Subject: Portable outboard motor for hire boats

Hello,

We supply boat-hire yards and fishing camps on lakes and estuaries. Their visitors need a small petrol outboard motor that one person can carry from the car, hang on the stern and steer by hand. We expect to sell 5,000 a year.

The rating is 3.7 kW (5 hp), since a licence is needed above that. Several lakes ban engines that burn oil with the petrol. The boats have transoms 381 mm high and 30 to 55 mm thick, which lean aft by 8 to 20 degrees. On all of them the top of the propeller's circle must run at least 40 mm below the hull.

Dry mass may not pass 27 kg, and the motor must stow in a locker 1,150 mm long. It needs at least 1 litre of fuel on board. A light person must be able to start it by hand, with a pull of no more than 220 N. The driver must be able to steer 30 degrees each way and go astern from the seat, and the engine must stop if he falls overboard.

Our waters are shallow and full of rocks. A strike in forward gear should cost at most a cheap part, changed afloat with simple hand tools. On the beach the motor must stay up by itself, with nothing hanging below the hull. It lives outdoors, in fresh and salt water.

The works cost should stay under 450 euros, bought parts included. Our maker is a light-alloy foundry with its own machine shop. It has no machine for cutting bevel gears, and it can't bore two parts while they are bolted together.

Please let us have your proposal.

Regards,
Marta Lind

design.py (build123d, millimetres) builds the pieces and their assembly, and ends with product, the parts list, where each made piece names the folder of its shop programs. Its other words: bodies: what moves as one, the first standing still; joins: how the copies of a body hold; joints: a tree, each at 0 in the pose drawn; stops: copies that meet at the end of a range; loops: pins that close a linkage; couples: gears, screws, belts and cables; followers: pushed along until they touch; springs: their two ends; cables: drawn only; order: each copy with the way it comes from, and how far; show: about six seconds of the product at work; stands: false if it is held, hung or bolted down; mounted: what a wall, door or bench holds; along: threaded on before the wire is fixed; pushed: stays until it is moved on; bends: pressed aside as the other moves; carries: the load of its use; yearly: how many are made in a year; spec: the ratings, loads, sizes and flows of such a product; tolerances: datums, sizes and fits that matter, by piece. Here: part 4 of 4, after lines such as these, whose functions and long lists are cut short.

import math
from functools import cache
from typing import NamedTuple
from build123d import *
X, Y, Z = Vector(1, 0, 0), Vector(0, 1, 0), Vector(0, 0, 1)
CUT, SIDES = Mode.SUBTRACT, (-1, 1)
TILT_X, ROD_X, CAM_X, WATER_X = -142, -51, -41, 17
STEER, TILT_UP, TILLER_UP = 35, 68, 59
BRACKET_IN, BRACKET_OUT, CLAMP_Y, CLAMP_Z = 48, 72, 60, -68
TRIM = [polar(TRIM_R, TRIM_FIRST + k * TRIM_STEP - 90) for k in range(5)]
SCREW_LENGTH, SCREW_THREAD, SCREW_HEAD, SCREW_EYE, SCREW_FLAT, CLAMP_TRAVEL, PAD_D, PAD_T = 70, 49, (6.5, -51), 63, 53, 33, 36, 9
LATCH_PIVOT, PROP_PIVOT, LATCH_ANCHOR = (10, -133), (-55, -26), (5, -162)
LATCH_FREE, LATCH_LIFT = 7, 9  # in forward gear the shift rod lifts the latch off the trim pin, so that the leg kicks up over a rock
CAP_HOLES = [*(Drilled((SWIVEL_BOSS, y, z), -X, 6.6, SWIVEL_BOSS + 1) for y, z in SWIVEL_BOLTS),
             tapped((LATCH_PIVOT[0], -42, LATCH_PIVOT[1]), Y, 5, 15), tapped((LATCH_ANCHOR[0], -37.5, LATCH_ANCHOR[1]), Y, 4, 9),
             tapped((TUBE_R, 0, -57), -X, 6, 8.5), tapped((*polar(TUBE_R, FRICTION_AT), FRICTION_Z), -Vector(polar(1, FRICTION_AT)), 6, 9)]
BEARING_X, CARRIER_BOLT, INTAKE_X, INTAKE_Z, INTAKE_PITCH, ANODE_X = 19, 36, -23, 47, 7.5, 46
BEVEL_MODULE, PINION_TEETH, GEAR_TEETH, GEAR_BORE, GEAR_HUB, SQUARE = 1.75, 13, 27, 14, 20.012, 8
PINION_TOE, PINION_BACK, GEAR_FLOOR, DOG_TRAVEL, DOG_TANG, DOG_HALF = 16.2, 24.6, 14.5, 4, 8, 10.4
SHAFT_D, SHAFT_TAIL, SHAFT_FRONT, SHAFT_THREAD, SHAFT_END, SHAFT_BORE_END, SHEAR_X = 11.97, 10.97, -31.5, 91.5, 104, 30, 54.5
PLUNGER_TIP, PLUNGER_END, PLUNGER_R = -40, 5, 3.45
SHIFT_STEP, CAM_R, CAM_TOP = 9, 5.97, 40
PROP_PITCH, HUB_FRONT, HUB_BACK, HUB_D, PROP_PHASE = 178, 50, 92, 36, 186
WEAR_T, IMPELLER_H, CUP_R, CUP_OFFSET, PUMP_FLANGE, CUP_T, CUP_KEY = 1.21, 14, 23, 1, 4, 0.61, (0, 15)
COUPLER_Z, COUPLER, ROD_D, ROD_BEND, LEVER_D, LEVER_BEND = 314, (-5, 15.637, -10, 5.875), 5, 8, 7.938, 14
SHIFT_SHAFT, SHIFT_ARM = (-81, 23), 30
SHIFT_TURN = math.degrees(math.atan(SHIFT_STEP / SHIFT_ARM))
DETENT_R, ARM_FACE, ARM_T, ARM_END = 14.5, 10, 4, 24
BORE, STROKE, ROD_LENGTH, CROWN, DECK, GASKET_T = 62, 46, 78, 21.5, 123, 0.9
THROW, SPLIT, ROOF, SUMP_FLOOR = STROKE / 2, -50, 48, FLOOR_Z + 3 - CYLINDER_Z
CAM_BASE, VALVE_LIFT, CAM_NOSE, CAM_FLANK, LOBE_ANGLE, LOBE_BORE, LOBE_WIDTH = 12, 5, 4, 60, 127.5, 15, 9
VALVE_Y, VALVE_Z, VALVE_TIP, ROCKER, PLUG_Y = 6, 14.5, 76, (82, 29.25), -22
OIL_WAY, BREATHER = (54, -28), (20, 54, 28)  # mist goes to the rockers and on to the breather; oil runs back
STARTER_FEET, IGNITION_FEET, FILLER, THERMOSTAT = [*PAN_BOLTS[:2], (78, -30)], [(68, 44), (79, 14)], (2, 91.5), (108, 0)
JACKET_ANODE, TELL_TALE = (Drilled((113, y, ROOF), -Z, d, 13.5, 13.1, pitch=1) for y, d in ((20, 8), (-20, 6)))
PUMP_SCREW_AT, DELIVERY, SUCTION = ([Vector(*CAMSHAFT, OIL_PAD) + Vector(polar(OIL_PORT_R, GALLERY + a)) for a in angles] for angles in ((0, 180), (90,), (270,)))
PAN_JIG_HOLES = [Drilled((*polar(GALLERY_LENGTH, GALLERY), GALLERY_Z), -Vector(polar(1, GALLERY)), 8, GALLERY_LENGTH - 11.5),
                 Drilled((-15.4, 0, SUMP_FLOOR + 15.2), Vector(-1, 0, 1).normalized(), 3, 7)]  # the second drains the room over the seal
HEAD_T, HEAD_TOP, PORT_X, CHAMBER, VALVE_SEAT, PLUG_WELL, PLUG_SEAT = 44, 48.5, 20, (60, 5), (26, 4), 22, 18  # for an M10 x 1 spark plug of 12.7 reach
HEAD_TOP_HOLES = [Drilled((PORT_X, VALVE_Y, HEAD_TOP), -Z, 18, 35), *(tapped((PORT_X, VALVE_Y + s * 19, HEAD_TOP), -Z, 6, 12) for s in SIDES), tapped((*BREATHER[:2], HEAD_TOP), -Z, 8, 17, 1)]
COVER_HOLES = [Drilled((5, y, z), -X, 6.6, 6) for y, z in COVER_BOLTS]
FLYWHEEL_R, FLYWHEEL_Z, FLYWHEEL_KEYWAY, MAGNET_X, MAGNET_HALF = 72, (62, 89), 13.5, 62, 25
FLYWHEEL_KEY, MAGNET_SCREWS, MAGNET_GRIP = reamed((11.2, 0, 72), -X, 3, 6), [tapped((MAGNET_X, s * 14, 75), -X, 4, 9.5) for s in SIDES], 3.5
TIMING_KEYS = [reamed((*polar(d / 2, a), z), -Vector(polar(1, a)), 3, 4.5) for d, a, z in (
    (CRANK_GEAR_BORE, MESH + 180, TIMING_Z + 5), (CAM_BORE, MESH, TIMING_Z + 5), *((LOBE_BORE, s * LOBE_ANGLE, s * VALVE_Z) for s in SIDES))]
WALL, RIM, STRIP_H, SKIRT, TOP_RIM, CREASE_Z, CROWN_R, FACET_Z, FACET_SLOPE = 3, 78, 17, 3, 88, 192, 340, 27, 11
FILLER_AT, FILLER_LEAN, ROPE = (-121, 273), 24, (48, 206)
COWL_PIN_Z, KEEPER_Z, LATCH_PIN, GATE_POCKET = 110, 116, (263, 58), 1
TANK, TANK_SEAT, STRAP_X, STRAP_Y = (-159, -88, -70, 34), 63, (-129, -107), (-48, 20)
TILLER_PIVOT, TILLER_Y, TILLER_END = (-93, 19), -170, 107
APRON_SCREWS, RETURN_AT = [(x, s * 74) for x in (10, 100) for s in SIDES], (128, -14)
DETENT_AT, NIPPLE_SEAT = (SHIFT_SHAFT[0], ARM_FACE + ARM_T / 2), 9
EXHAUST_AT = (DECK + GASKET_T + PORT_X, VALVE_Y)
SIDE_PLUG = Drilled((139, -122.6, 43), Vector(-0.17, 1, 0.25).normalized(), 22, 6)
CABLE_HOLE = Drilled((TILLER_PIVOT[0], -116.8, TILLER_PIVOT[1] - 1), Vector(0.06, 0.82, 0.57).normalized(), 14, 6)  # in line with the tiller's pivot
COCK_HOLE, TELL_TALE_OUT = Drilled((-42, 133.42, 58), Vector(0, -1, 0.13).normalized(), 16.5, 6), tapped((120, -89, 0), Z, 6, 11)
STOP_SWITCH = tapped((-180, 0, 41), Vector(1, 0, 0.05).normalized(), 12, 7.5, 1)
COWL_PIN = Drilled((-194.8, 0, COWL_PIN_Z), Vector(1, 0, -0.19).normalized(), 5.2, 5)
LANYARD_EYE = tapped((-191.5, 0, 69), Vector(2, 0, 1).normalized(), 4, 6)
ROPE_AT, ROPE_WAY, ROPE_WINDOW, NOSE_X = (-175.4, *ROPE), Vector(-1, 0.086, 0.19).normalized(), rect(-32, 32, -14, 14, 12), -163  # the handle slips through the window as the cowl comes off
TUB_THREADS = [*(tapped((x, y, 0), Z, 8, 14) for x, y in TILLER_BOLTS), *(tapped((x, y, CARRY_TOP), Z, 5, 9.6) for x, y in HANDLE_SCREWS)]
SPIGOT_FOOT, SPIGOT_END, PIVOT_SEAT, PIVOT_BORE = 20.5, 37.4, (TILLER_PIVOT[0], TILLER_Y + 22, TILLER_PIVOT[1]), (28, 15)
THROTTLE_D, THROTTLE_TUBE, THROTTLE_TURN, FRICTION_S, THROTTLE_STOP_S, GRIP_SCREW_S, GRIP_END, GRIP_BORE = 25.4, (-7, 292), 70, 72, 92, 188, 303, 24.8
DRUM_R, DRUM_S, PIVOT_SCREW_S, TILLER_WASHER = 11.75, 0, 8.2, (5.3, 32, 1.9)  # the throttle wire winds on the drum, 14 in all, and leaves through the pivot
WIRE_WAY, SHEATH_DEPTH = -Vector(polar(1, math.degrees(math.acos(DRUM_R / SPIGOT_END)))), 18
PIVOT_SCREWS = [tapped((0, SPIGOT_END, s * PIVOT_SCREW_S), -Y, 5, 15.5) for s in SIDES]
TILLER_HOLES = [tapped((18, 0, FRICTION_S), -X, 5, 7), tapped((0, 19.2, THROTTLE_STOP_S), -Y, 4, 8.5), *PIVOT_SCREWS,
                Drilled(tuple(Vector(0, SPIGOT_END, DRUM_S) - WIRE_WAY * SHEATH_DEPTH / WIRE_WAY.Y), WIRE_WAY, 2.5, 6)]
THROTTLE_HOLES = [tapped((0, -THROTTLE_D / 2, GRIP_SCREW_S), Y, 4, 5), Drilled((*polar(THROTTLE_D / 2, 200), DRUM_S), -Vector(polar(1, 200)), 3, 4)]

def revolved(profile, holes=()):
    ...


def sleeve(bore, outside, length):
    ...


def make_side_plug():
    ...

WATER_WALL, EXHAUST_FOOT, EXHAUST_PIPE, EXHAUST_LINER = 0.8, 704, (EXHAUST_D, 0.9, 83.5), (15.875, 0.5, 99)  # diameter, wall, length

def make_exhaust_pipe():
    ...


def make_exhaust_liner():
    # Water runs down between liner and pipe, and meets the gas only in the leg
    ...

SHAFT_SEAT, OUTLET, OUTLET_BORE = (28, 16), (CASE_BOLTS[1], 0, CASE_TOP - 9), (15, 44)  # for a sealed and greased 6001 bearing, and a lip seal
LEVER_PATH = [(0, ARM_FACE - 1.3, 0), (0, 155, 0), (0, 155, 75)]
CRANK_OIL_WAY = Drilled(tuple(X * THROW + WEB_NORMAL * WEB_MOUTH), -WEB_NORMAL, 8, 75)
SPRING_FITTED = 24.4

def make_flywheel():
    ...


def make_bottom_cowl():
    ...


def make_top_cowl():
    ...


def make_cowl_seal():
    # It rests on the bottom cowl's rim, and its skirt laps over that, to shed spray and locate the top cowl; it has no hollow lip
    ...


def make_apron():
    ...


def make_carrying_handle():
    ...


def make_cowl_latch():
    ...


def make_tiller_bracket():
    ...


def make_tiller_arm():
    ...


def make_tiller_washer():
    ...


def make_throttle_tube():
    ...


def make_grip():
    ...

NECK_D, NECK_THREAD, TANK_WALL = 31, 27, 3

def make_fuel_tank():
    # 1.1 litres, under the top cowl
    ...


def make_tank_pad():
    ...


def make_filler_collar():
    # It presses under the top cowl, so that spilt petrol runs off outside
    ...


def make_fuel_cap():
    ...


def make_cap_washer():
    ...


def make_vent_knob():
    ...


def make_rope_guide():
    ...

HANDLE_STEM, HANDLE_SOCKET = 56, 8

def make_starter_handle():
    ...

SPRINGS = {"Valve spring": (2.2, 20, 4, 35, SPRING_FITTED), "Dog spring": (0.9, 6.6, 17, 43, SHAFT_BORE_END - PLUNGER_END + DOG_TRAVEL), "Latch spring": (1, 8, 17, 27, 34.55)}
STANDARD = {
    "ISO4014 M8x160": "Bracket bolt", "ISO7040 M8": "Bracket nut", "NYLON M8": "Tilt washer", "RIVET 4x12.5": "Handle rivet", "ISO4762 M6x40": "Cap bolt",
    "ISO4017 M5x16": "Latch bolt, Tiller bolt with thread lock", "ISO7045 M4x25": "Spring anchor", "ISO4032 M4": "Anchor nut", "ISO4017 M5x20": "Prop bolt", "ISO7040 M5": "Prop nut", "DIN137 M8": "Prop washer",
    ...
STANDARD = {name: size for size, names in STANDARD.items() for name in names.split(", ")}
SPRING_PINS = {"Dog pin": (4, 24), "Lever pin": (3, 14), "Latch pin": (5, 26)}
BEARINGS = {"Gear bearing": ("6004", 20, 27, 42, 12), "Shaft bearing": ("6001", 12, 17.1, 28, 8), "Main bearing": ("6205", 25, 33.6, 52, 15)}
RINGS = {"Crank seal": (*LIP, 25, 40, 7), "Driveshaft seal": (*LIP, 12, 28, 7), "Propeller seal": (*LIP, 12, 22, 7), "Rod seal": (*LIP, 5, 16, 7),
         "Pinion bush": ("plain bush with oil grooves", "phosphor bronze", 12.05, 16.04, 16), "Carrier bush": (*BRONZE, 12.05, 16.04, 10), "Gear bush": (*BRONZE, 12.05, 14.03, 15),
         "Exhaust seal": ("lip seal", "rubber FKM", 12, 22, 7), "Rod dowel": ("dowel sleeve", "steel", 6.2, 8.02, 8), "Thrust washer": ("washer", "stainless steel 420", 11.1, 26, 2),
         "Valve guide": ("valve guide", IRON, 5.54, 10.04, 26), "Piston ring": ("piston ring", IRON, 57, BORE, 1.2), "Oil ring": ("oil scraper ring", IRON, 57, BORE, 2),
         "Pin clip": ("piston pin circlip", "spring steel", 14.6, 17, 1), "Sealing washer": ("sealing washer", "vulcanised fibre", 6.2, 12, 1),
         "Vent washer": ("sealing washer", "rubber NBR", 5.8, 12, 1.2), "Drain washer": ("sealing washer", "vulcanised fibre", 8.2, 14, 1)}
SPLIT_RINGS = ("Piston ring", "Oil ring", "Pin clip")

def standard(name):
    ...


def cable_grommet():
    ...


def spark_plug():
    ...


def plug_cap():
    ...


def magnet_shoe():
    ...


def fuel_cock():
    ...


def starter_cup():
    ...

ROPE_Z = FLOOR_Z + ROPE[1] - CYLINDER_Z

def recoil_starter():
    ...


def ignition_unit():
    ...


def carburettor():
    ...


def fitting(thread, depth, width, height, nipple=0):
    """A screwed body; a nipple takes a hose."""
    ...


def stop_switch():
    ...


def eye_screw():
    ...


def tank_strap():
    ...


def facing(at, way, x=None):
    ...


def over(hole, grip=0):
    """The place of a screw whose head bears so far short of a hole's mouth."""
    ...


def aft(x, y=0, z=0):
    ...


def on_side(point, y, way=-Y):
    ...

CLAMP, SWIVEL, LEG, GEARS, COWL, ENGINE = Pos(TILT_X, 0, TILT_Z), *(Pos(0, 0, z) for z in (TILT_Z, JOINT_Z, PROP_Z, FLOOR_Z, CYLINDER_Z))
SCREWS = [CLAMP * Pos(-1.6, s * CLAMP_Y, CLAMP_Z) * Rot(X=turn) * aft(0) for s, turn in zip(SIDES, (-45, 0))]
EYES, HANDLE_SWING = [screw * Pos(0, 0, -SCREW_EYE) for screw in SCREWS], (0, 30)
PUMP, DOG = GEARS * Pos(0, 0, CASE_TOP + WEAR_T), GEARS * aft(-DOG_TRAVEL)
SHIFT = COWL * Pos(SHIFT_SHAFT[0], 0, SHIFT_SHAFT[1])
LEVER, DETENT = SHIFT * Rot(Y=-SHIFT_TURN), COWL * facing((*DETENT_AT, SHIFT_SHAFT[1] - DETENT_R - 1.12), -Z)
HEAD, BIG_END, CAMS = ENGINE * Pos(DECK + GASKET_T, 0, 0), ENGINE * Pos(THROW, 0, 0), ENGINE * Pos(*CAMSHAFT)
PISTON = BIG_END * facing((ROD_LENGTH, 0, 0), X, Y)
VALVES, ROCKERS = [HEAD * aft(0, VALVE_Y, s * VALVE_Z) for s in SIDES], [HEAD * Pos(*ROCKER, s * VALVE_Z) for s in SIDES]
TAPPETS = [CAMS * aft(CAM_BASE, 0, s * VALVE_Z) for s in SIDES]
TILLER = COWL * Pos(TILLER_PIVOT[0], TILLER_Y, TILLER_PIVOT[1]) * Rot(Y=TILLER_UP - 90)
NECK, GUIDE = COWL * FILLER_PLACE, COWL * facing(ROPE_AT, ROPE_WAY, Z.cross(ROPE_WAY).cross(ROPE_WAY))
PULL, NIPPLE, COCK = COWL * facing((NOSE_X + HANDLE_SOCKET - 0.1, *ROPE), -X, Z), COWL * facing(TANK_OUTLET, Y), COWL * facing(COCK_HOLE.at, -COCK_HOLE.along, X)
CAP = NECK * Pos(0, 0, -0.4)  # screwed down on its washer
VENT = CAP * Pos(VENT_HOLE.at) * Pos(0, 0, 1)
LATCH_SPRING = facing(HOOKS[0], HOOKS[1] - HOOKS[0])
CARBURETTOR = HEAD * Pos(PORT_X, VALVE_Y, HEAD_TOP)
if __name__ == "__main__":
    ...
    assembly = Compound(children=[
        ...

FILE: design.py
        *[HEAD * Pos(HEAD_T + 1, 0, 0) * over(h) * standard("Cover bolt") for h in COVER_HOLES],  # Cover bolt
        HEAD * aft(PLUG_SEAT, PLUG_Y) * spark_plug(),  # Spark plug-1
        HEAD * aft(PLUG_SEAT, PLUG_Y) * plug_cap(),  # Plug cap-1
        Pos(*EXHAUST_AT, EXHAUST_FOOT) * make_exhaust_pipe(),  # Exhaust pipe-1
        Pos(*EXHAUST_AT, EXHAUST_FOOT) * make_exhaust_liner(),  # Exhaust liner-1
        CARBURETTOR * carburettor(),  # Carburettor-1
        *[HEAD * over(h, 6) * standard("Carburettor bolt") for h in HEAD_TOP_HOLES[1:3]],  # Carburettor bolt
        ENGINE * make_flywheel(),  # Flywheel-1

        ENGINE * over(FLYWHEEL_KEY, -6) * standard("Flywheel key"),  # Flywheel key-1
        ENGINE * magnet_shoe(),  # Magnet-1
        *[ENGINE * over(h, MAGNET_GRIP) * standard("Magnet screw with thread lock") for h in MAGNET_SCREWS],  # Magnet screw with thread lock
        ENGINE * Pos(0, 0, FLYWHEEL_Z[1]) * starter_cup(),  # Starter cup-1
        ENGINE * Pos(0, 0, FLYWHEEL_Z[1] + 2) * standard("Flywheel nut"),  # Flywheel nut-1
        ENGINE * ignition_unit(),  # Ignition unit-1
        *[ENGINE * Pos(x, y, ROOF + 5) * standard("Ignition screw") for x, y in IGNITION_FEET],  # Ignition screw
        ENGINE * recoil_starter(),  # Recoil starter-1
        *[ENGINE * Pos(x, y, ROOF + 60) * standard("Starter bolt") for x, y in STARTER_FEET],  # Starter bolt
        COWL * make_bottom_cowl(),  # Bottom cowl-1
        COWL * Pos(0, 0, RIM) * make_cowl_seal(),  # Cowl seal-1
        COWL * make_top_cowl(),  # Top cowl-1
        COWL * over(COWL_PIN) * standard("Cowl pin"),  # Cowl pin-1
        COWL * over(COWL_PIN, -5.5) * standard("Cowl pin nut"),  # Cowl pin nut-1
        COWL * Pos(LATCH_PIN[0], 0, LATCH_PIN[1]) * make_cowl_latch(),  # Cowl latch-1
        COWL * on_side(LATCH_PIN, 13) * standard("Latch pin"),  # Latch pin-1
        COWL * over(SIDE_PLUG) * make_side_plug(),  # Side plug-1
        COWL * over(CABLE_HOLE) * cable_grommet(),  # Cable grommet-1
        COWL * Pos(0, 0, 0.1) * standard("Exhaust seal"),  # Exhaust seal-1
        COWL * over(STOP_SWITCH, 0.1) * stop_switch(),  # Stop switch-1
        COWL * facing(LANYARD_EYE.at, -LANYARD_EYE.along, Y.cross(LANYARD_EYE.along)) * eye_screw(),  # Lanyard eye-1
        COWL * Pos(*RETURN_AT, NIPPLE_SEAT) * fitting(8, 8, 12, 5, 8),  # Hose nipple-1
        COWL * make_apron(),  # Apron-1
        *[COWL * facing((x, y, -3), -Z) * standard("Apron screw") for x, y in APRON_SCREWS],  # Apron screw
        COWL * make_carrying_handle(),  # Carrying handle-1
        *[COWL * over(h, 3.7) * standard("Handle screw") for h in TUB_THREADS[2:]],  # Handle screw
        COWL * Pos(0, 0, TANK_SEAT) * make_tank_pad(),  # Tank pad-1
        NECK * make_fuel_tank(),  # Fuel tank-1
        *[COWL * Pos(0, y, 0) * tank_strap() for y in STRAP_Y],  # Tank strap
        NECK * Pos(-0.3, 0, 0) * Rot(Y=-2) * make_filler_collar(),  # Filler collar-1
        NIPPLE * revolved([(3.9, -6), (6, -6), (6.7, -4.2), (6.15, -3.6), (6.15, 0), (9, 0), (9, 2), (3.9, 2)]),  # Cock grommet-1
        NIPPLE * Pos(0, 0, 2) * fitting(8.6, 9, 14, 4, 6),  # Tank nipple-1
        COCK * fuel_cock(),  # Fuel cock-1
        COCK * facing((0, 0, -3.85), -Z, X) * standard("Cock nut"),  # Cock nut-1
        CAP * Pos(0, 0, 0.2) * make_cap_washer(),  # Cap washer-1
        CAP * make_fuel_cap(),  # Fuel cap-1
        VENT * Pos(0, 0, -1.1) * standard("Vent washer"),  # Vent washer-1
        VENT * make_vent_knob(),  # Vent knob-1
        GUIDE * make_rope_guide(),  # Rope guide-1
        PULL * make_starter_handle(),  # Starter handle-1
        PULL * Pos(0, 0, HANDLE_STEM - 1) * standard("Knot washer"),  # Knot washer-1
        COWL * make_tiller_bracket(),  # Tiller bracket-1
        *[COWL * over(h, 9) * standard("Tiller bracket bolt") for h in TUB_THREADS[:2]],  # Tiller bracket bolt
        TILLER * make_tiller_arm(),  # Tiller arm-1
        TILLER * on_side((0, 0), SPIGOT_FOOT, Y) * revolved([(12.52, 0), (17, 0), (17, 1.5), (14.04, 1.5), (14.04, 15), (12.52, 15)]),  # Tiller bush-1
        TILLER * on_side((0, 0), SPIGOT_END - 1.5, Y) * sleeve(26, 32, 1.5),  # Wave washer-1
        TILLER * on_side((0, 0), SPIGOT_END, Y) * make_tiller_washer(),  # Tiller washer-1
        *[TILLER * over(h, TILLER_WASHER[2]) * standard("Tiller bolt with thread lock") for h in PIVOT_SCREWS],  # Tiller bolt with thread lock
        TILLER * make_throttle_tube(),  # Throttle tube-1
        TILLER * over(TILLER_HOLES[0], 5.7) * standard("Throttle screw with thread lock"),  # Throttle screw with thread lock-1
        TILLER * over(TILLER_HOLES[1]) * standard("Throttle stop"),  # Throttle stop-1
        TILLER * make_grip(),  # Grip-1
        TILLER * over(THROTTLE_HOLES[0], 2.5) * standard("Grip screw with thread lock"),  # Grip screw with thread lock-1
    ])


def copies(names):
    """'Cap, Bolt*2, Pin-2' gives Cap-1, Bolt-1, Bolt-2 and Pin-2."""
    found = []
    for name, _, count in (n.partition("*") for n in names.split(", ")):
        found += [name] if "-" in name or "@" in name else [f"{name}-{k + 1}" for k in range(int(count or 1))]
    return found


def made(material, finish, names, **more):
    return {n: {"folder": n.lower().replace(" ", "_"), "material": material, "finish": finish, **more} for n in names.split(", ")}


def bought(name, what, material, finish=None, **more):
    return {n: {"bought": what, "material": material, "finish": finish or material, **more} for n in name.split(", ")}


def threads(d, pitch, start, end, male=True):
    return [{"male": male, "d": d, "pitch": pitch, "from": [*start], "to": [*end]}]


def point(place, x=0, y=0, z=0):
    return [*(place * Pos(x, y, z)).position]


def joint(name, kind, on, place, axis, span=None, **more):
    """A joint moves the body of its own name."""
    return {"name": name, "type": kind, "on": on, "moves": name, "at": point(place), "axis": [*axis], **({"range": span} if span else {}), **more}


def put(names, way=None, travel=60, **more):
    """Steps, one for each name; way is a direction, or a list of moves outward."""
    how = {"path": [[*v] for v in way]} if isinstance(way, list) else {"from": [*way], "travel": travel} if way else {}
    return [{"put": copies(n.replace(" + ", ", ")), **how, **more} for n in names.split(", ")]


def group(name, steps, *how, **more):
    return [{"group": name, "steps": steps}, *put("@" + name, *how, **more)]


def cable(d, finish, *through):
    return {"d": d, "finish": finish, "through": [[body, at, [*way]] for body, at, way in through]}


def axis_of(place, axis=Z):
    return Vector(point(place, *axis)) - place.position


SILVER, BLACK, RUBBER, STEEL, STAINLESS, CAST, DIE_CAST = "#b9bbbe paint", "black plastic", "black rubber", "steel", "stainless steel 316", "aluminium A356", "aluminium A380"
SHAFT_STEEL = "stainless steel 420"  # the shafts are cut from bar that is sold quenched and tempered, 600 MPa at yield
BANKS, UP_TILLER, UP_NECK = ((1, "exhaust"), (2, "inlet")), axis_of(TILLER), axis_of(NECK)
PIECES = {
    **made(CAST, SILVER, "Port bracket, Starboard bracket, Swivel bracket, Swivel cap, Gearcase, Bearing carrier, Tiller bracket"),
    **made(CAST, "aluminium", "Block, Oil pan, Head, Piston, Rod, Rod cap"),
    **made(DIE_CAST, SILVER, "Leg, Bottom cowl, Tiller arm, Clamp pad, Clamp handle"), **made(DIE_CAST, "#d6d6d0 paint", "Propeller"), **made(DIE_CAST, "aluminium", "Rocker cover"),
    **made("zinc", "zinc", "Anode, Shift arm"), **made("cast iron", "cast iron", "Liner, Flywheel"), **made("alloy steel 42CrMo4", STEEL, "Crankshaft"),
    **made("case-hardening steel 16MnCr5", STEEL, "Pinion, Bevel gear, Dog, Plunger, Shift cam, Piston pin, Tappet"),
    **made("steel C45", STEEL, "Camshaft, Pushrod, Retainer"), **made("sintered steel", STEEL, "Crank gear, Cam gear, Cam lobe, Inlet lobe, Rocker"),
    **made(STAINLESS, "stainless steel", "Lower shift rod, Upper shift rod, Shift lever, Rod coupler, Latch bush, Prop bush, Spacer, Exhaust pipe, Exhaust liner, Latch lifter, Tiller washer"),
    **made(SHAFT_STEEL, "stainless steel", "Driveshaft, Propeller shaft, Trim pin"),
    **made("stainless steel 304", "stainless steel", "Tilt latch, Latch bail, Tilt prop, Wear plate, Pump liner, Latch spring"), **made("stainless steel 304", "stainless steel", "Clamp screw", set=True),
    **made("spring steel", STEEL, "Valve spring, Dog spring"), **made("copper", "copper", "Water tube"), **made("brass C360", "brass", "Impeller hub, Hub sleeve"),
    **made("aluminium 6061-T6", "aluminium", "Throttle tube"), **made("ASA", "#b9bbbe plastic", "Top cowl"), **made("PP", BLACK, "Apron"), **made("HDPE", "white plastic", "Fuel tank"),
    **made("PA6-GF30", BLACK, "Carrying handle, Pump cover"), **made("acetal (POM)", BLACK, "Steering bush, Fuel cap, Vent knob"),
    **made("rubber EPDM", RUBBER, "Cowl seal, Cowl latch, Side plug, Grip, Rope guide, Starter handle, Tank pad"), **made("rubber CR", RUBBER, "Access plug"),
    **made("rubber NBR", RUBBER, "Impeller, Cover gasket, Cap washer, Filler collar"), **made("rubber NR", RUBBER, "Hub cushion"), **made("rubber FKM", RUBBER, "Exhaust gasket"),
    **{n: {"bought": size, **({"finish": "stainless steel"} if size[:5] not in ("NYLON", "ORING") else {})} for n, size in STANDARD.items()},
    **{f"{n} {ring}": {"bought": "BEARING " + row[0]} for n, row in BEARINGS.items() for ring in ("inner", "outer")},
    **{n: {"bought": f"{kind} {a:g} x {b:g} x {c:g}", "material": m, "finish": RUBBER if "rubber" in m else m, "flexible": n in SPLIT_RINGS} for n, (kind, m, a, b, c) in RINGS.items()},
    **{n: {"bought": f"spring pin ISO 8752 {d} x {length}", "material": "stainless spring steel 301", "finish": "stainless steel"} for n, (d, length) in SPRING_PINS.items()},
    **bought("Bracket bolt", "hexagon bolt ISO 4014 M8 x 160", STAINLESS, threads=threads(8, 1.25, Z * -132, Z * -160)), **bought("Shear pin", "shear pin 4 x 26", "brass"),
    **bought("Tiller bush", "flanged bush 25 x 28 x 15", "PA6-GF30", BLACK), **bought("Wave washer", "wave spring washer 26 x 32, 3 free, 300 N at 1.5", "stainless spring steel 301", "stainless steel"),
    **bought("Trim cotter", "R clip 1.6 x 20", "stainless spring steel 301", "stainless steel", flexible=True), **bought("Propeller cotter", "R clip 1.6 x 22", "stainless spring steel 301", "stainless steel", flexible=True),
    **bought("Friction lever", "clamp lever M6 x 14", "zinc", "dark grey paint", threads=threads(6, 1, Z * 14, Z * 0)),
    **bought("Grease plug", "flush grease nipple M6", STAINLESS, threads=threads(6, 1, Z * 0, Z * -5)), **bought("Lanyard eye", "eye screw M4 x 5", STAINLESS, threads=threads(4, 0.7, Z * 0, Z * -5)),
    **bought("Rod grommet", "grommet 5 x 10", "rubber CR", RUBBER), **bought("Cable grommet", "membrane grommet 4 x 14", "rubber CR", RUBBER),
    **bought("Water seal", "tube grommet 7.4 x 13.4 with guide funnel", "rubber NBR", RUBBER),
    **bought("Shift knob", "ball knob 25, M8", "PA6", BLACK, threads=threads(8, 1.25, Z * -12, Z * 0, False)), **bought("Detent, Detent ball", "spring plunger M6 with ball and thread lock, 25 N", STAINLESS),
    **bought("Oil filler", "oil filler plug M12 x 1.5 with dipstick", "PA6", "yellow plastic", threads=threads(12, 1.5, Z * 0, Z * -12)), **bought("Oil way plug", "expander plug 8 x 5", STEEL),
    **bought("Oil pump, Pump rotor", "trochoid oil pump 42, 1 l/min at 2500 rpm, with strainer, 2.5 bar relief valve and O-rings", "sintered steel", STEEL),
    **bought("Head gasket", "composite head gasket, graphite on a stainless core with fire ring, bore 63, 1 thick, 0.9 when clamped", "graphite", "dark grey paint", grams=25),
    **bought("Jacket anode", "zinc anode plug M8 x 1", "zinc", threads=threads(8, 1, Z * 0, Z * -8)), **bought("Valve keeper", "valve collet 5.5, hardened", STEEL),
    **bought("Tell tale nipple", "hose nipple 4, M6", STAINLESS, threads=threads(6, 1, Z * 0, Z * -7)),
    **bought("Thermostat", "screw-in thermostat 60 C, M14 x 1.5", "brass", threads=threads(14, 1.5, Z * 0, Z * -10)),
    **bought("Breather", "crankcase breather valve M8 x 1, nipple 8", "brass", threads=threads(8, 1, Z * 0, Z * -8)),
    **bought("Hose nipple", "hose nipple 8, M8 x 1", "brass", threads=threads(8, 1, Z * 0, Z * -8)),
    **bought("Valve", "poppet valve 24 x 5.5 x 72, hardened", "valve steel", STEEL), **bought("Valve seat", "valve seat ring 21 x 26 x 4", "sintered steel", STEEL),
    **bought("Spark plug", "spark plug M10 x 1, reach 12.7", STEEL, "white plastic", threads=threads(10, 1, Z * 0, Z * -12.7)), **bought("Plug cap", "spark plug cap 5 kOhm", "silicone", RUBBER),
    **bought("Carburettor", "float carburettor 16 mm with fuel pump, automatic choke, flange O-ring, elbow and silencer", "zinc", grams=420), **bought("Magnet", "flywheel magnet shoe: magnet and steel poles cast into a zinc carrier", "zinc", grams=78),
    **bought("Ignition unit", "magneto ignition coil 20 kV", "epoxy", BLACK, grams=230), **bought("Starter cup", "starter cup 60", STEEL, "zinc steel"),
    **bought("Recoil starter", "recoil starter 150 with rope guide tube and rope 4 mm", "PA6", BLACK, grams=680), **bought("Stop switch", "lanyard stop switch 400 V 2 A", "PA6", BLACK, threads=threads(12, 1, Z * 0, Z * -7)),
    **bought("Tank strap", "coated steel band tie 7.6 x 840", STAINLESS, BLACK, flexible=True), **bought("Tank nipple", "push-in tank nipple 8.6 with strainer, hose 6", "zinc"),
    **bought("Fuel cock", "panel fuel cock M16 x 1.5, two nipples 6", "zinc", threads=threads(16, 1.5, Z * 0, Z * -13)),
    **bought("Cock grommet", "fuel tank grommet 8 x 12", "rubber NBR", RUBBER)}
for name, planned in {"Port bracket": threads(10, 1.5, (-20, -CLAMP_Y, CLAMP_Z), (0, -CLAMP_Y, CLAMP_Z), False), "Starboard bracket": threads(10, 1.5, (-20, CLAMP_Y, CLAMP_Z), (0, CLAMP_Y, CLAMP_Z), False),
                      "Clamp screw": threads(10, 1.5, Z * 0, Z * -SCREW_THREAD), "Shift cam": threads(5, 0.8, Z * CAM_TOP, Z * (CAM_TOP - 10), False),
                      "Lower shift rod": threads(5, 0.8, Z * 0, Z * 10), "Upper shift rod": threads(5, 0.8, Z * 0, Z * 12), "Rod coupler": threads(5, 0.8, Z * 9, Z * -2, False),
                      "Fuel tank": threads(NECK_THREAD, 2, Z * 0, Z * -14, False), "Fuel cap": threads(NECK_THREAD, 2, Z * 0, Z * -11) + threads(6, 1, Z * 5, Z * -6, False),
                      "Shift lever": threads(8, 1.25, LEVER_PATH[-1], Vector(LEVER_PATH[-1]) - Z * 12), "Vent knob": threads(6, 1, Z * -1.5, Z * -13), "Detent": threads(6, 1, Z * -0.6, Z * 13)}.items():
    PIECES[name]["threads"] = planned

CRANK_STEPS = [
    *put("Block"), *put("Liner", X, 80), *put("Main bearing inner + Main bearing outer", -Z, 110), *put("Crank seal-1", Z), *put("Tappet-2, Tappet-1", [X * -29, Z * -90]),
    *group("crankshaft", [*put("Crankshaft"), *put("Oil way plug-1", -Z), *put("Oil way plug-2", -CRANK_OIL_WAY.along, 40), *put("Timing key-1", -TIMING_KEYS[0].along), *put("Crank gear", -Z)], -Z, 170),
    *group("piston", [*put("Piston"), *put("Rod, Rod dowel*2", -X), *put("Piston pin", Z, 70), *put("Pin clip-1", -Z), *put("Pin clip-2", Z), *put("Oil ring, Piston ring-2, Piston ring-1", X)], X, 120),
    *put("Rod cap", [X * -66, Z * -90]), *(step for k, s in enumerate(SIDES, 1) for step in put(f"Rod bolt-{k}", [X * -32, Y * s * 27.5, Z * -90])),
    *group("camshaft", [*put("Camshaft"), *put("Timing key-4", -TIMING_KEYS[3].along), *put("Timing key-3", -TIMING_KEYS[2].along), *put("Inlet lobe", Z), *put("Cam lobe", -Z, 100),
                        *put("Timing key-2", -TIMING_KEYS[1].along), *put("Cam gear", -Z), *put("Pump pin", X)], -Z, 110),
    *put("Pan dowel*2, Oil pan, Crank seal-2, Pan bolt*6, Water seal-2, Oil pump + Pump rotor, Oil pump screw*2, Drain washer, Drain plug", -Z, 80), *put("Oil way plug-3", -PAN_JIG_HOLES[0].along)]
HEAD_STEPS = [
    *put("Head gasket", X),
    *group("head", [*put("Head"), *put("Valve seat*2", -X), *put("Valve guide*2", X, 80), *put("Valve*2", -X, 90), *put("Valve spring*2, Retainer*2", X),
                    *(step for k in range(4) for step in put(f"Valve keeper-{k + 1}", [Y * SIDES[1 - k % 2] * 3, X * 40], aside={f"Retainer-{k // 2 + 1}": [-6, 0, 0]})),
                    *put("Exhaust liner, Exhaust pipe", -Z, 110)], X),
    *put("Head bolt*4, Pushrod*2", X, 150), *put("Rocker*2", X), *put("Rocker shaft, Breather", Z, 90),
    *put("Shaft screw with thread lock, Adjuster*2, Adjuster nut*2, Cover gasket, Rocker cover, Cover bolt*3, Spark plug, Plug cap", X, 100)]

TOP_STEPS = [
    *put("Flywheel key", X, 150), *group("flywheel", [*put("Flywheel"), *put("Magnet, Magnet screw with thread lock*2", X)], Z),
    *put("Starter cup, Flywheel nut, Ignition unit, Ignition screw*2, Oil filler, Thermostat, Jacket anode, Tell tale nipple-1, Recoil starter, Starter bolt*3, Carburettor, Carburettor bolt*2", Z, 200)]
GEARCASE_STEPS = [
    *put("Gearcase"), *put("Pinion bush, Shaft bearing inner + Shaft bearing outer, Driveshaft seal", Z, 110),
    *group("forward gear", [*put("Bevel gear-1"), *put("Gear bush-1, Gear bearing inner-1 + Gear bearing outer-1", -X)], X, 70), *put("Pinion", X), *put("Driveshaft", Z, 120), *put("Pinion screw with thread lock", [Z * -10.5, X * 60]),
    *group("cam", [*put("Shift cam"), *put("Lower shift rod", Z)], Z, 130), *put("Rod seal", Z, 110),
    *group("shaft", [*put("Propeller shaft"), *put("Dog spring, Plunger, Dog", -X, 70), *put("Dog pin", Y)], X, 80),
    *group("carrier", [*put("Bearing carrier"), *put("Carrier bush, Gear bearing inner-2 + Gear bearing outer-2, Bevel gear-2, Gear bush-2, Carrier O ring", -X), *put("Propeller seal", X)], X, 110),
    *put("Carrier bolt*2", X), *put("Sealing washer*2, Oil screw*2", Y), *put("Anode, Anode screw", [Z * -22, Y * 60]), *put("Wear plate", Z, 520), *put("Impeller pin", X, 200),
    *group("impeller", [*put("Impeller hub"), *put("Impeller", Z)], Z, 520), *group("pump cover", [*put("Pump cover"), *put("Pump liner", -Z)], Z, 520),
    *put("Pump bolt*4, Water seal-1", Z, 520), *put("Thrust washer", X, 130), *put("Shear pin", -Z, 80),
    *group("propeller", [*put("Hub sleeve"), *put("Hub cushion, Propeller", X)], X, 130), *put("Propeller washer, Propeller nut", X, 90), *put("Propeller cotter", -Z, 130)]
COWL_STEPS = [
    *put("Bottom cowl"), *put("Side plug", -SIDE_PLUG.along), *put("Cable grommet", -CABLE_HOLE.along), *put("Stop switch", -STOP_SWITCH.along),
    *put("Lanyard eye", -LANYARD_EYE.along, 12), *put("Hose nipple, Tell tale nipple-2, Exhaust seal", Z, 120), *put("Fuel cock", -COCK_HOLE.along), *put("Cock nut", COCK_HOLE.along, 30),
    *put("Carrying handle, Handle screw*4", -Z)]
TILLER_STEPS = [
    *put("Tiller arm"), *put("Throttle tube, Grip", UP_TILLER, 220), *put("Grip screw with thread lock", -Y), *put("Throttle stop", Y), *put("Throttle screw with thread lock", axis_of(TILLER, X)),
    *group("tiller bracket", [*put("Tiller bracket"), *put("Tiller bush", -Y)], Y, 120), *put("Wave washer, Tiller washer, Tiller bolt with thread lock*2", Y, 120)]
CAP_STEPS = [*put("Fuel cap"), *put("Cap washer", -UP_NECK), *group("vent", [*put("Vent knob"), *put("Vent washer", -UP_NECK)], UP_NECK)]
CLAMP_STEPS = [step for k, way, name in ((1, -Y, "Port bracket"), (2, Y, "Starboard bracket")) for step in group(name, [
    *put(name), *put(f"Clamp screw-{k}", -X), *put(f"Clamp pad-{k}", X, 20), *put(f"Clamp handle-{k}, Handle rivet-{k}", axis_of(SCREWS[k - 1], -Y))], way, 120)]

product = {
    "name": "Outboard motor", "yearly": 5000, "pieces": PIECES, "stands": False, "mounted": copies("Port bracket, Starboard bracket"),
    # A clamp pad swivels on its screw, a pushrod rocks a little in its tappet, and the friction lever, throttle screw and fuel cock are turned by hand; all stand fixed here
    "bodies": {name: copies(names) for name, names in {
        "clamp": "Port bracket, Starboard bracket, Bracket bolt*2, Bracket nut*2, Tilt washer*2, Spacer", "trim pin": "Trim pin, Trim cotter",
        **{f"clamp screw {k}": f"Clamp screw-{k}, Clamp pad-{k}, Handle rivet-{k}" for k in (1, 2)}, **{f"clamp handle {k}": f"Clamp handle-{k}" for k in (1, 2)},
        "tilt": "Swivel bracket, Swivel cap, Cap bolt*6, Steering bush*4, Friction lever, Grease plug, Latch bush, Prop bush, Latch bolt, Prop washer, Prop bolt, Prop nut, Spring anchor, Anchor nut, Latch spring",
        "tilt latch": "Tilt latch, Latch bail", "tilt prop": "Tilt prop",
        "steering": "Leg, Access plug, Rod grommet, Exhaust gasket, Mount bolt with thread lock*4, Water tube, Water seal*2, Gearcase, Front case bolt, Rear case bolt, Oil screw*2, Sealing washer*2, Anode, Anode screw, "
                    "Bearing carrier, Carrier bolt*2, Carrier O ring, Carrier bush, Propeller seal, Gear bearing outer*2, Pinion bush, Shaft bearing outer, Driveshaft seal, Wear plate, "
                    "Pump cover, Pump liner, Pump bolt*4, Rod seal, Detent, Block, Liner, Main bearing outer, Crank seal*2, Oil pan, Pan bolt*6, Pan dowel*2, Oil filler, "
                    "Drain plug, Drain washer, Oil pump, Oil pump screw*2, Oil way plug-3, Jacket anode, Tell tale nipple*2, Exhaust liner, Exhaust seal, Filler collar, Tank nipple, Cock nut, "
                    "Thermostat, Head gasket, Head, Head bolt*4, Valve seat*2, Valve guide*2, Valve spring*2, Rocker shaft, Shaft screw with thread lock, Breather, Cover gasket, Rocker cover, Cover bolt*3, Spark plug, Plug cap, "
                    "Exhaust pipe, Carburettor, Carburettor bolt*2, Ignition unit, Ignition screw*2, Recoil starter, Starter bolt*3, Bottom cowl, Cowl seal, Top cowl, Cowl pin, Cowl pin nut, "
                    "Side plug, Cable grommet, Stop switch, Lanyard eye, Hose nipple, Apron, Apron screw*4, Carrying handle, Handle screw*4, Tank pad, Fuel tank, Tank strap*2, Cock grommet, Fuel cock, "
                    "Latch pin, Rope guide, Tiller bracket, Tiller bracket bolt*2, Tiller bush, Wave washer",
        "crank": "Crankshaft, Crank gear, Main bearing inner, Flywheel, Flywheel key, Magnet, Magnet screw with thread lock*2, Starter cup, Flywheel nut, Driveshaft, Pinion, Pinion screw with thread lock, "
                 "Shaft bearing inner, Impeller hub, Impeller, Impeller pin, Timing key-1, Oil way plug*2",
        "rod": "Rod, Rod cap, Rod bolt*2, Rod dowel*2", "piston": "Piston, Piston pin, Pin clip*2, Piston ring*2, Oil ring",
        "camshaft": "Camshaft, Cam gear, Cam lobe, Inlet lobe, Timing key-2, Timing key-3, Timing key-4, Pump pin, Pump rotor",
        **{f"{n} tappet": f"Tappet-{k}, Pushrod-{k}" for k, n in BANKS}, **{f"{n} rocker": f"Rocker-{k}, Adjuster-{k}, Adjuster nut-{k}" for k, n in BANKS},
        **{f"{n} valve": f"Valve-{k}, Retainer-{k}, Valve keeper-{2 * k - 1}, Valve keeper-{2 * k}" for k, n in BANKS},
        "forward gear": "Bevel gear-1, Gear bush-1, Gear bearing inner-1", "reverse gear": "Bevel gear-2, Gear bush-2, Gear bearing inner-2", "dog": "Dog, Plunger, Dog pin",
        "propeller": "Propeller shaft, Dog spring, Propeller, Hub sleeve, Hub cushion, Thrust washer, Shear pin, Propeller washer, Propeller nut, Propeller cotter",
        "shift rod": "Shift cam, Lower shift rod, Rod coupler, Coupler screw with thread lock, Upper shift rod, Latch lifter, Lifter screw with thread lock",
        "shift": "Shift arm, Shift lever, Lever pin, Shift knob", "detent": "Detent ball",
        "tiller": "Tiller arm, Tiller washer, Tiller bolt with thread lock*2, Throttle screw with thread lock, Throttle stop", "throttle": "Throttle tube, Grip, Grip screw with thread lock",
        "cowl latch": "Cowl latch", "fuel cap": "Fuel cap, Cap washer", "vent": "Vent knob, Vent washer", "starter handle": "Starter handle, Knot washer"}.items()},
    # The shear pin is only a push fit, kept in by the propeller's hub
    "joins": [[a, *copies(b), kind] for kind, pairs in {
        "press": "Access plug: Leg; Water seal-1: Pump cover; Water seal-2: Block; Carrier bush, Propeller seal, Gear bearing outer-2: Bearing carrier; "
                 "Gear bearing outer-1, Pinion bush, Shaft bearing outer, Driveshaft seal, Rod seal: Gearcase; Gear bush-1, Gear bearing inner-1: Bevel gear-1; Gear bush-2, Gear bearing inner-2: Bevel gear-2; "
                 "Shaft bearing inner, Impeller pin: Driveshaft; Shear pin: Propeller shaft; Dog pin: Dog; Dog pin: Plunger; Water seal*2: Water tube; Lever pin: Shift arm; Latch pin: Bottom cowl; "
                 "Liner, Main bearing outer, Crank seal-1, Pan dowel*2: Block; Crank seal-2: Oil pan; Crank gear, Main bearing inner, Flywheel key, Timing key-1, Oil way plug*2: Crankshaft; "
                 "Cam gear, Cam lobe, Inlet lobe, Timing key-2, Timing key-3, Timing key-4, Pump pin: Camshaft; Oil way plug-3: Oil pan; Rod dowel*2: Rod; "
                 "Exhaust seal: Bottom cowl; Hub cushion: Propeller; "
                 "Valve seat*2, Valve guide*2, Rocker shaft, Exhaust pipe, Exhaust liner: Head; Plug cap: Spark plug; Cock grommet, Filler collar: Fuel tank; Tank nipple: Cock grommet; "
                 "Cap washer: Fuel cap; Vent washer: Vent knob; Knot washer: Starter handle; Tiller bush: Tiller bracket",
        "clamp": "Trim cotter: Trim pin; Propeller cotter: Propeller shaft", "snap": "Piston ring*2, Oil ring, Pin clip*2: Piston; Side plug, Cable grommet: Bottom cowl; Rod grommet: Leg; Rope guide: Top cowl", "stake": "Clamp screw-1: Clamp pad-1; Clamp screw-2: Clamp pad-2",
        "overmould": "Impeller: Impeller hub; Hub cushion: Hub sleeve", "glue": "Cowl seal: Top cowl; Tank pad: Bottom cowl", "tie": "Tank strap*2: Fuel tank", "weld": "Latch bail: Tilt latch"}.items()
        for names, b in (pair.split(": ") for pair in pairs.split("; ")) for a in copies(names)],
    "joints": [
        *(joint(f"clamp screw {k}", "screw", "clamp", SCREWS[k - 1], X, [0, CLAMP_TRAVEL / 1.5 * 360], pitch=1.5) for k in (1, 2)),
        *(joint(f"clamp handle {k}", "hinge", f"clamp screw {k}", EYES[k - 1], axis_of(EYES[k - 1], Y), [-4.5 - swing, 184.5 - swing], holds_by=copies(f"Handle rivet-{k}, Clamp handle-{k}"))
          for k, swing in enumerate(HANDLE_SWING, 1)),
        joint("trim pin", "hinge", "clamp", CLAMP * on_side(TRIM[0], 0), Y, [-264, 30], holds_by="hand"),  # it also pulls out, and goes into any of the five holes
        joint("tilt", "hinge", "clamp", CLAMP, -Y, [0, TILT_UP], holds_by=copies("Tilt prop, Starboard bracket")),
        joint("tilt latch", "hinge", "tilt", SWIVEL * on_side(LATCH_PIVOT, -43.6), Y, [-LATCH_FREE, LATCH_LIFT - LATCH_FREE]),
        joint("tilt prop", "hinge", "tilt", SWIVEL * on_side(PROP_PIVOT, 40), Y, [-10.5, 58.5], after={"tilt": TILT_UP}, holds_by=copies("Prop washer, Tilt prop")),
        joint("steering", "hinge", "tilt", SWIVEL, Z, [-STEER, STEER], holds_by=copies("Steering bush, Leg")),
        joint("crank", "hinge", "steering", ENGINE, -Z), joint("rod", "hinge", "crank", BIG_END, Z), joint("piston", "slide", "steering", PISTON, -X, [0, STROKE]),
        joint("camshaft", "hinge", "steering", CAMS, Z),
        *(j for k, n in BANKS for j in (joint(f"{n} tappet", "slide", "steering", TAPPETS[k - 1], X, [0, VALVE_LIFT]), joint(f"{n} rocker", "hinge", "steering", ROCKERS[k - 1], -Z, [0, 13]),
                                        joint(f"{n} valve", "slide", "steering", VALVES[k - 1], -X, [0, VALVE_LIFT + 0.5]))),
        joint("forward gear", "hinge", "steering", GEARS, -X), joint("reverse gear", "hinge", "steering", GEARS, X), joint("propeller", "hinge", "steering", GEARS, -X),
        joint("shift", "hinge", "steering", SHIFT, Y, [0, 2 * SHIFT_TURN], holds_by=copies("Detent ball, Shift arm")),
        joint("shift rod", "slide", "steering", Pos(ROD_X, 0, COUPLER_Z), -Z, [0, 2 * SHIFT_STEP]), joint("dog", "slide", "propeller", DOG, X, [0, 2 * DOG_TRAVEL]),
        joint("detent", "slide", "steering", DETENT, -Z, [0, 1]),
        joint("tiller", "hinge", "steering", TILLER, Y, [-TILLER_UP, 39.5], holds_by=copies("Wave washer, Tiller washer")),
        joint("throttle", "hinge", "tiller", TILLER, UP_TILLER, [0, THROTTLE_TURN], holds_by=copies("Throttle screw with thread lock, Throttle tube")),  # its cable opens the carburettor's butterfly, which has no joint here
        joint("cowl latch", "hinge", "steering", COWL * on_side(LATCH_PIN, 0), Y, [0, 149], holds_by=copies("Cowl latch, Top cowl")),
        joint("fuel cap", "screw", "steering", NECK, UP_NECK, [0, 2160], pitch=2, comes_out=True), joint("vent", "screw", "fuel cap", VENT, UP_NECK, [0, 4680], pitch=1, comes_out=True),
        joint("starter handle", "hinge", "steering", PULL, X, slack=True)],  # it hangs on the rope, which pulls out 1.2 m and winds back
    "stops": [{"joint": j, "at": at, "between": copies(pair)} for j, at, pair in (
        ("tilt", 0, "Swivel bracket, Trim pin"), ("tilt", TILT_UP, "Swivel bracket, Port bracket"),
        ("tilt latch", -LATCH_FREE, "Tilt latch, Trim pin"), ("tilt latch", LATCH_LIFT - LATCH_FREE, "Tilt latch, Spring anchor"),
        *(("steering", s * STEER, "Leg, Swivel bracket") for s in SIDES), *(("shift", a, "Shift arm, Bottom cowl") for a in (0, 2 * SHIFT_TURN)),
        ("tiller", -TILLER_UP, "Tiller arm, Tiller bracket"), *(("throttle", a, "Throttle tube, Throttle stop") for a in (0, THROTTLE_TURN)))],
    "loops": [{"between": ["rod", "piston"], "at": point(PISTON), "axis": [*Z]},
              {"type": "slot", "between": ["shift", "shift rod"], "at": point(SHIFT, SHIFT_ARM, ARM_FACE + ARM_T / 2, SHIFT_STEP), "axis": [*Y], "along": [*axis_of(LEVER, X)]}],
    "couples": [{"follows": "camshaft", "drive": "crank", "ratio": 0.5, "between": copies("Cam gear, Crank gear")},
                *({"follows": n, "drive": "crank", "ratio": PINION_TEETH / GEAR_TEETH, "between": copies(f"Bevel gear-{k}, Pinion")} for k, n in ((1, "forward gear"), (2, "reverse gear")))],
    "followers": [*({"joint": f"{n} {j}", "between": copies(pair), "toward": -1} for (k, n), lobe in zip(BANKS, ("Cam lobe", "Inlet lobe"))
                    for j, pair in (("tappet", f"Tappet-{k}, {lobe}"), ("rocker", f"Rocker-{k}, Pushrod-{k}"), ("valve", f"Valve-{k}, Adjuster-{k}"))),
                  {"joint": "tilt latch", "between": copies("Latch bail, Latch lifter"), "toward": -1},
                  {"joint": "dog", "between": copies("Plunger, Shift cam"), "toward": -1}, {"joint": "detent", "between": copies("Detent ball, Shift arm"), "toward": -1},
                  {"joint": "propeller", "between": copies("Dog, Bevel gear"), "pushed": True}],  # in reverse the dog's other end takes the second gear likewise
    "bends": [copies("Impeller, Pump liner"), copies("Impeller, Pump cover"), copies("Cowl latch, Top cowl")],
    "springs": [*({"copy": f"Valve spring-{k}", "from": ["steering", point(VALVES[k - 1], z=HEAD_T)], "to": [f"{n} valve", point(VALVES[k - 1], z=HEAD_T + SPRING_FITTED)]} for k, n in BANKS),
                {"copy": "Dog spring-1", "from": ["propeller", point(GEARS, SHAFT_BORE_END)], "to": ["dog", point(DOG, z=PLUNGER_END)]},
                {"copy": "Latch spring-1", "from": ["tilt", point(LATCH_SPRING, z=SPRINGS["Latch spring"][-1])], "to": ["tilt latch", point(LATCH_SPRING)]}],

    # Rope, two fuel hoses, tell-tale hose, water hose, breather hose, plug lead, two stop leads and the throttle's Bowden cable; hose clips and terminals are left out
    "cables": [
        cable(4, "white plastic", ("steering", point(ENGINE, NOSE_X + HANDLE_SOCKET + 8, ROPE[0], ROPE_Z), -X), ("starter handle", point(PULL, z=HANDLE_STEM + 2), -X)),
        cable(8, RUBBER, ("steering", point(NIPPLE, z=18), Y), ("steering", point(COWL, -100, 80, 74), X), ("steering", point(COCK, -4.4, 0, -25), -COCK_HOLE.along)),
        cable(8, RUBBER, ("steering", point(COCK, 4.4, 0, -25), COCK_HOLE.along), ("steering", point(ENGINE, -36, 93, -28), Z), ("steering", point(ENGINE, 30, 92, 20), X), ("steering", point(ENGINE, 150, 78, 72), X),
              ("steering", point(CARBURETTOR, 34, 16, 22), -Y)),
        cable(7, RUBBER, ("steering", point(ENGINE * over(TELL_TALE), z=16), Z), ("steering", point(ENGINE, 103, -42, 84), -Y), ("steering", point(ENGINE, 98, -66, 55), -Z),
              ("steering", point(COWL, *TELL_TALE_OUT.at[:2], NIPPLE_SEAT + 16), -Z)),
        cable(10, RUBBER, ("steering", point(ENGINE, *THERMOSTAT, 84), Z), ("steering", point(ENGINE, 114, -30, 110), -Y), ("steering", point(ENGINE, 118, -66, 60), -Z),
              ("steering", point(ENGINE, 118, -66, -45), -Z), ("steering", point(ENGINE, 126, -38, -66), Y), ("steering", point(COWL, *RETURN_AT, NIPPLE_SEAT + 17), -Z)),
        cable(10, RUBBER, ("steering", point(HEAD, *BREATHER[:2], HEAD_TOP + 20), Z), ("steering", point(HEAD, 46, 52, 90), X), ("steering", point(CARBURETTOR, 50, 15, 36), -Y)),
        cable(6, RUBBER, ("steering", point(ENGINE, 97, 38, 70), X), ("steering", point(HEAD, 50, 42, 62), X), ("steering", point(HEAD, 90, 12, 62), -Y),
              ("steering", point(HEAD, 84, PLUG_Y, 40), -Z), ("steering", point(HEAD, 76, PLUG_Y, 8), -Z)),
        *(cable(2, finish, ("steering", point(COWL, -166, s * 3, 42), X), ("steering", point(COWL, -148 - 3 * s, 45, 45), Y), ("steering", point(ENGINE, -50, 98 + 3 * s, 10), X),
                ("steering", point(ENGINE, 86 + 3 * s, 43, 70), -Y))
          for s, finish in zip(SIDES, (BLACK, "white plastic"))),
        cable(4, BLACK, *(("tiller", point(TILLER * over(TILLER_HOLES[-1], k)), axis_of(TILLER, -WIRE_WAY)) for k in (0.7, SHEATH_DEPTH + 1)), ("steering", point(COWL, TILLER_PIVOT[0], -114, TILLER_PIVOT[1]), Y),
              ("steering", point(COWL, -76, -85, 52), X + Z), ("steering", point(ENGINE, 0, -92, 10), X + Z), ("steering", point(ENGINE, 100, -86, 70), X), ("steering", point(CARBURETTOR, 24, -12, 38), Y))],

    "order": [
        *put("Leg"), *put("Rod grommet", [Z * 12, X * -60]), *put("Steering bush-2 + Steering bush-4, Swivel bracket", -X, 120), *put("Steering bush-1 + Steering bush-3, Swivel cap, Cap bolt*6, Grease plug", X, 200),
        *put("Friction lever", -CAP_HOLES[-1].along), *group("tilt latch", [*put("Tilt latch"), *put("Latch bail", Y)], [X * -12, Y * -110]), *put("Latch bush, Latch bolt", -Y),
        *put("Anchor nut", [Z * -12, X * 60]), *put("Spring anchor, Latch spring", -Y), *put("Prop washer, Tilt prop, Prop bush, Prop bolt", Y), *put("Prop nut", [Y * -14, X * -130]),
        *put("Water tube", Z, 500), *put("Exhaust gasket", Z, 90), *group("bottom cowl", COWL_STEPS, Z, 90), *put("Latch lifter", -X),
        *group("shift rod", [*put("Upper shift rod"), *put("Shift arm", axis_of(LEVER, -X))], Z, 520), *put("Rod coupler", -Z, 110), *put("Lifter screw with thread lock", -X),
        *put("Shift lever", Y, 165), *put("Lever pin, Shift knob", axis_of(LEVER), 120),
        *put("Tank pad", Z, 200), *group("tank", [*put("Fuel tank"), *put("Cock grommet, Tank nipple", Y)], Z, 200), *put("Tank strap*2", in_place="tied"), *put("Filler collar", UP_NECK),
        *group("engine", CRANK_STEPS + HEAD_STEPS + TOP_STEPS, Z, 130), *put("Mount bolt with thread lock*4", -Z, 30), *put("Apron", -X, 240), *put("Apron screw*4", -Z), *put("Detent + Detent ball", -Z, 14),
        *group("lower unit", GEARCASE_STEPS, -Z, 520), *put("Front case bolt", -Z), *put("Rear case bolt", -Z, 60), *put("Coupler screw with thread lock, Access plug", -Y),
        *group("tiller", TILLER_STEPS, -Y, 120), *put("Tiller bracket bolt*2", -Z), *group("fuel cap", CAP_STEPS, UP_NECK),
        *group("top cowl", [*put("Top cowl"), *put("Cowl seal", -Z), *put("Cowl pin", -COWL_PIN.along), *put("Cowl pin nut", [COWL_PIN.along * 25, Z * -60]), *put("Rope guide", ROPE_WAY)],
               [X * -5.5, UP_NECK * 15, Z * 220], turn={"at": point(COWL, -180, 0, COWL_PIN_Z - 3), "axis": [*Y], "angle": -1}),
        *put("Starter handle, Knot washer", -X, 80), *put("Cowl latch", X), *put("Latch pin", Y),
        *put("Tilt washer-1", -Y), *put("Tilt washer-2", Y), *CLAMP_STEPS, *put("Spacer", -X), *put("Bracket bolt*2", -Y, 170), *put("Bracket nut*2, Trim pin", Y, 170), *put("Trim cotter", Z, 25)],
    "carries": [{"on": ["Carrying handle-1"], "newtons": 240, "way": [*Z]}],
    "spec": {"size": [None, None, 1020], "grams": 24000, "use": "outdoor, wet", "rpm": 5000,
             "work": [{"drive": "shift", "by": "hand", "out": "dog", "travel": 2 * DOG_TRAVEL}],
             "loads": [{"on": "Propeller-1", "newtons": 450, "way": [*-X], "at": point(GEARS, HUB_FRONT + 20)}, {"joint": "crank", "newton_metres": 7}, {"joint": "propeller", "newton_metres": 14},
                       {"joint": "tiller", "newtons": 150}],
             # The vanes part the pump's suction from its delivery
             "flows": [{"of": "water", "in": point(GEARS, INTAKE_X + 2, -10, INTAKE_Z + INTAKE_PITCH), "out": point(PUMP, -19.5, 0, 2)},
                       {"of": "water", "bar": 0.5, "in": point(PUMP, WATER_X, 0, IMPELLER_H + 2), "out": point(ENGINE, *THERMOSTAT, 78)},
                       {"of": "oil", "bar": 2.5, "in": point(ENGINE, *(DELIVERY[0] + Z * 4)), "out": point(BIG_END, y=-12)},
                       {"of": "exhaust gas", "in": point(HEAD, PORT_X, VALVE_Y, -30), "out": point(GEARS, OUTLET[0], 0, 90)}]},
    "tolerances": {"together": [["Block", "Oil pan"]]},
    "show": [{"move": {"tiller": -TILLER_UP}, "seconds": 1}, {"move": {"throttle": THROTTLE_TURN}, "seconds": 0.5}, {"move": {"crank": 720}, "seconds": 2, "steady": True},
             {"move": {"steering": 25}, "seconds": 0.7}, {"move": {"steering": 0, "throttle": 0, "shift": SHIFT_TURN}, "seconds": 0.7},
             {"move": {"shift": 0}, "seconds": 0.3}, {"move": {"tilt": TILT_UP}, "seconds": 1.2}, {"move": {"tilt prop": 58}, "seconds": 0.3}],
}
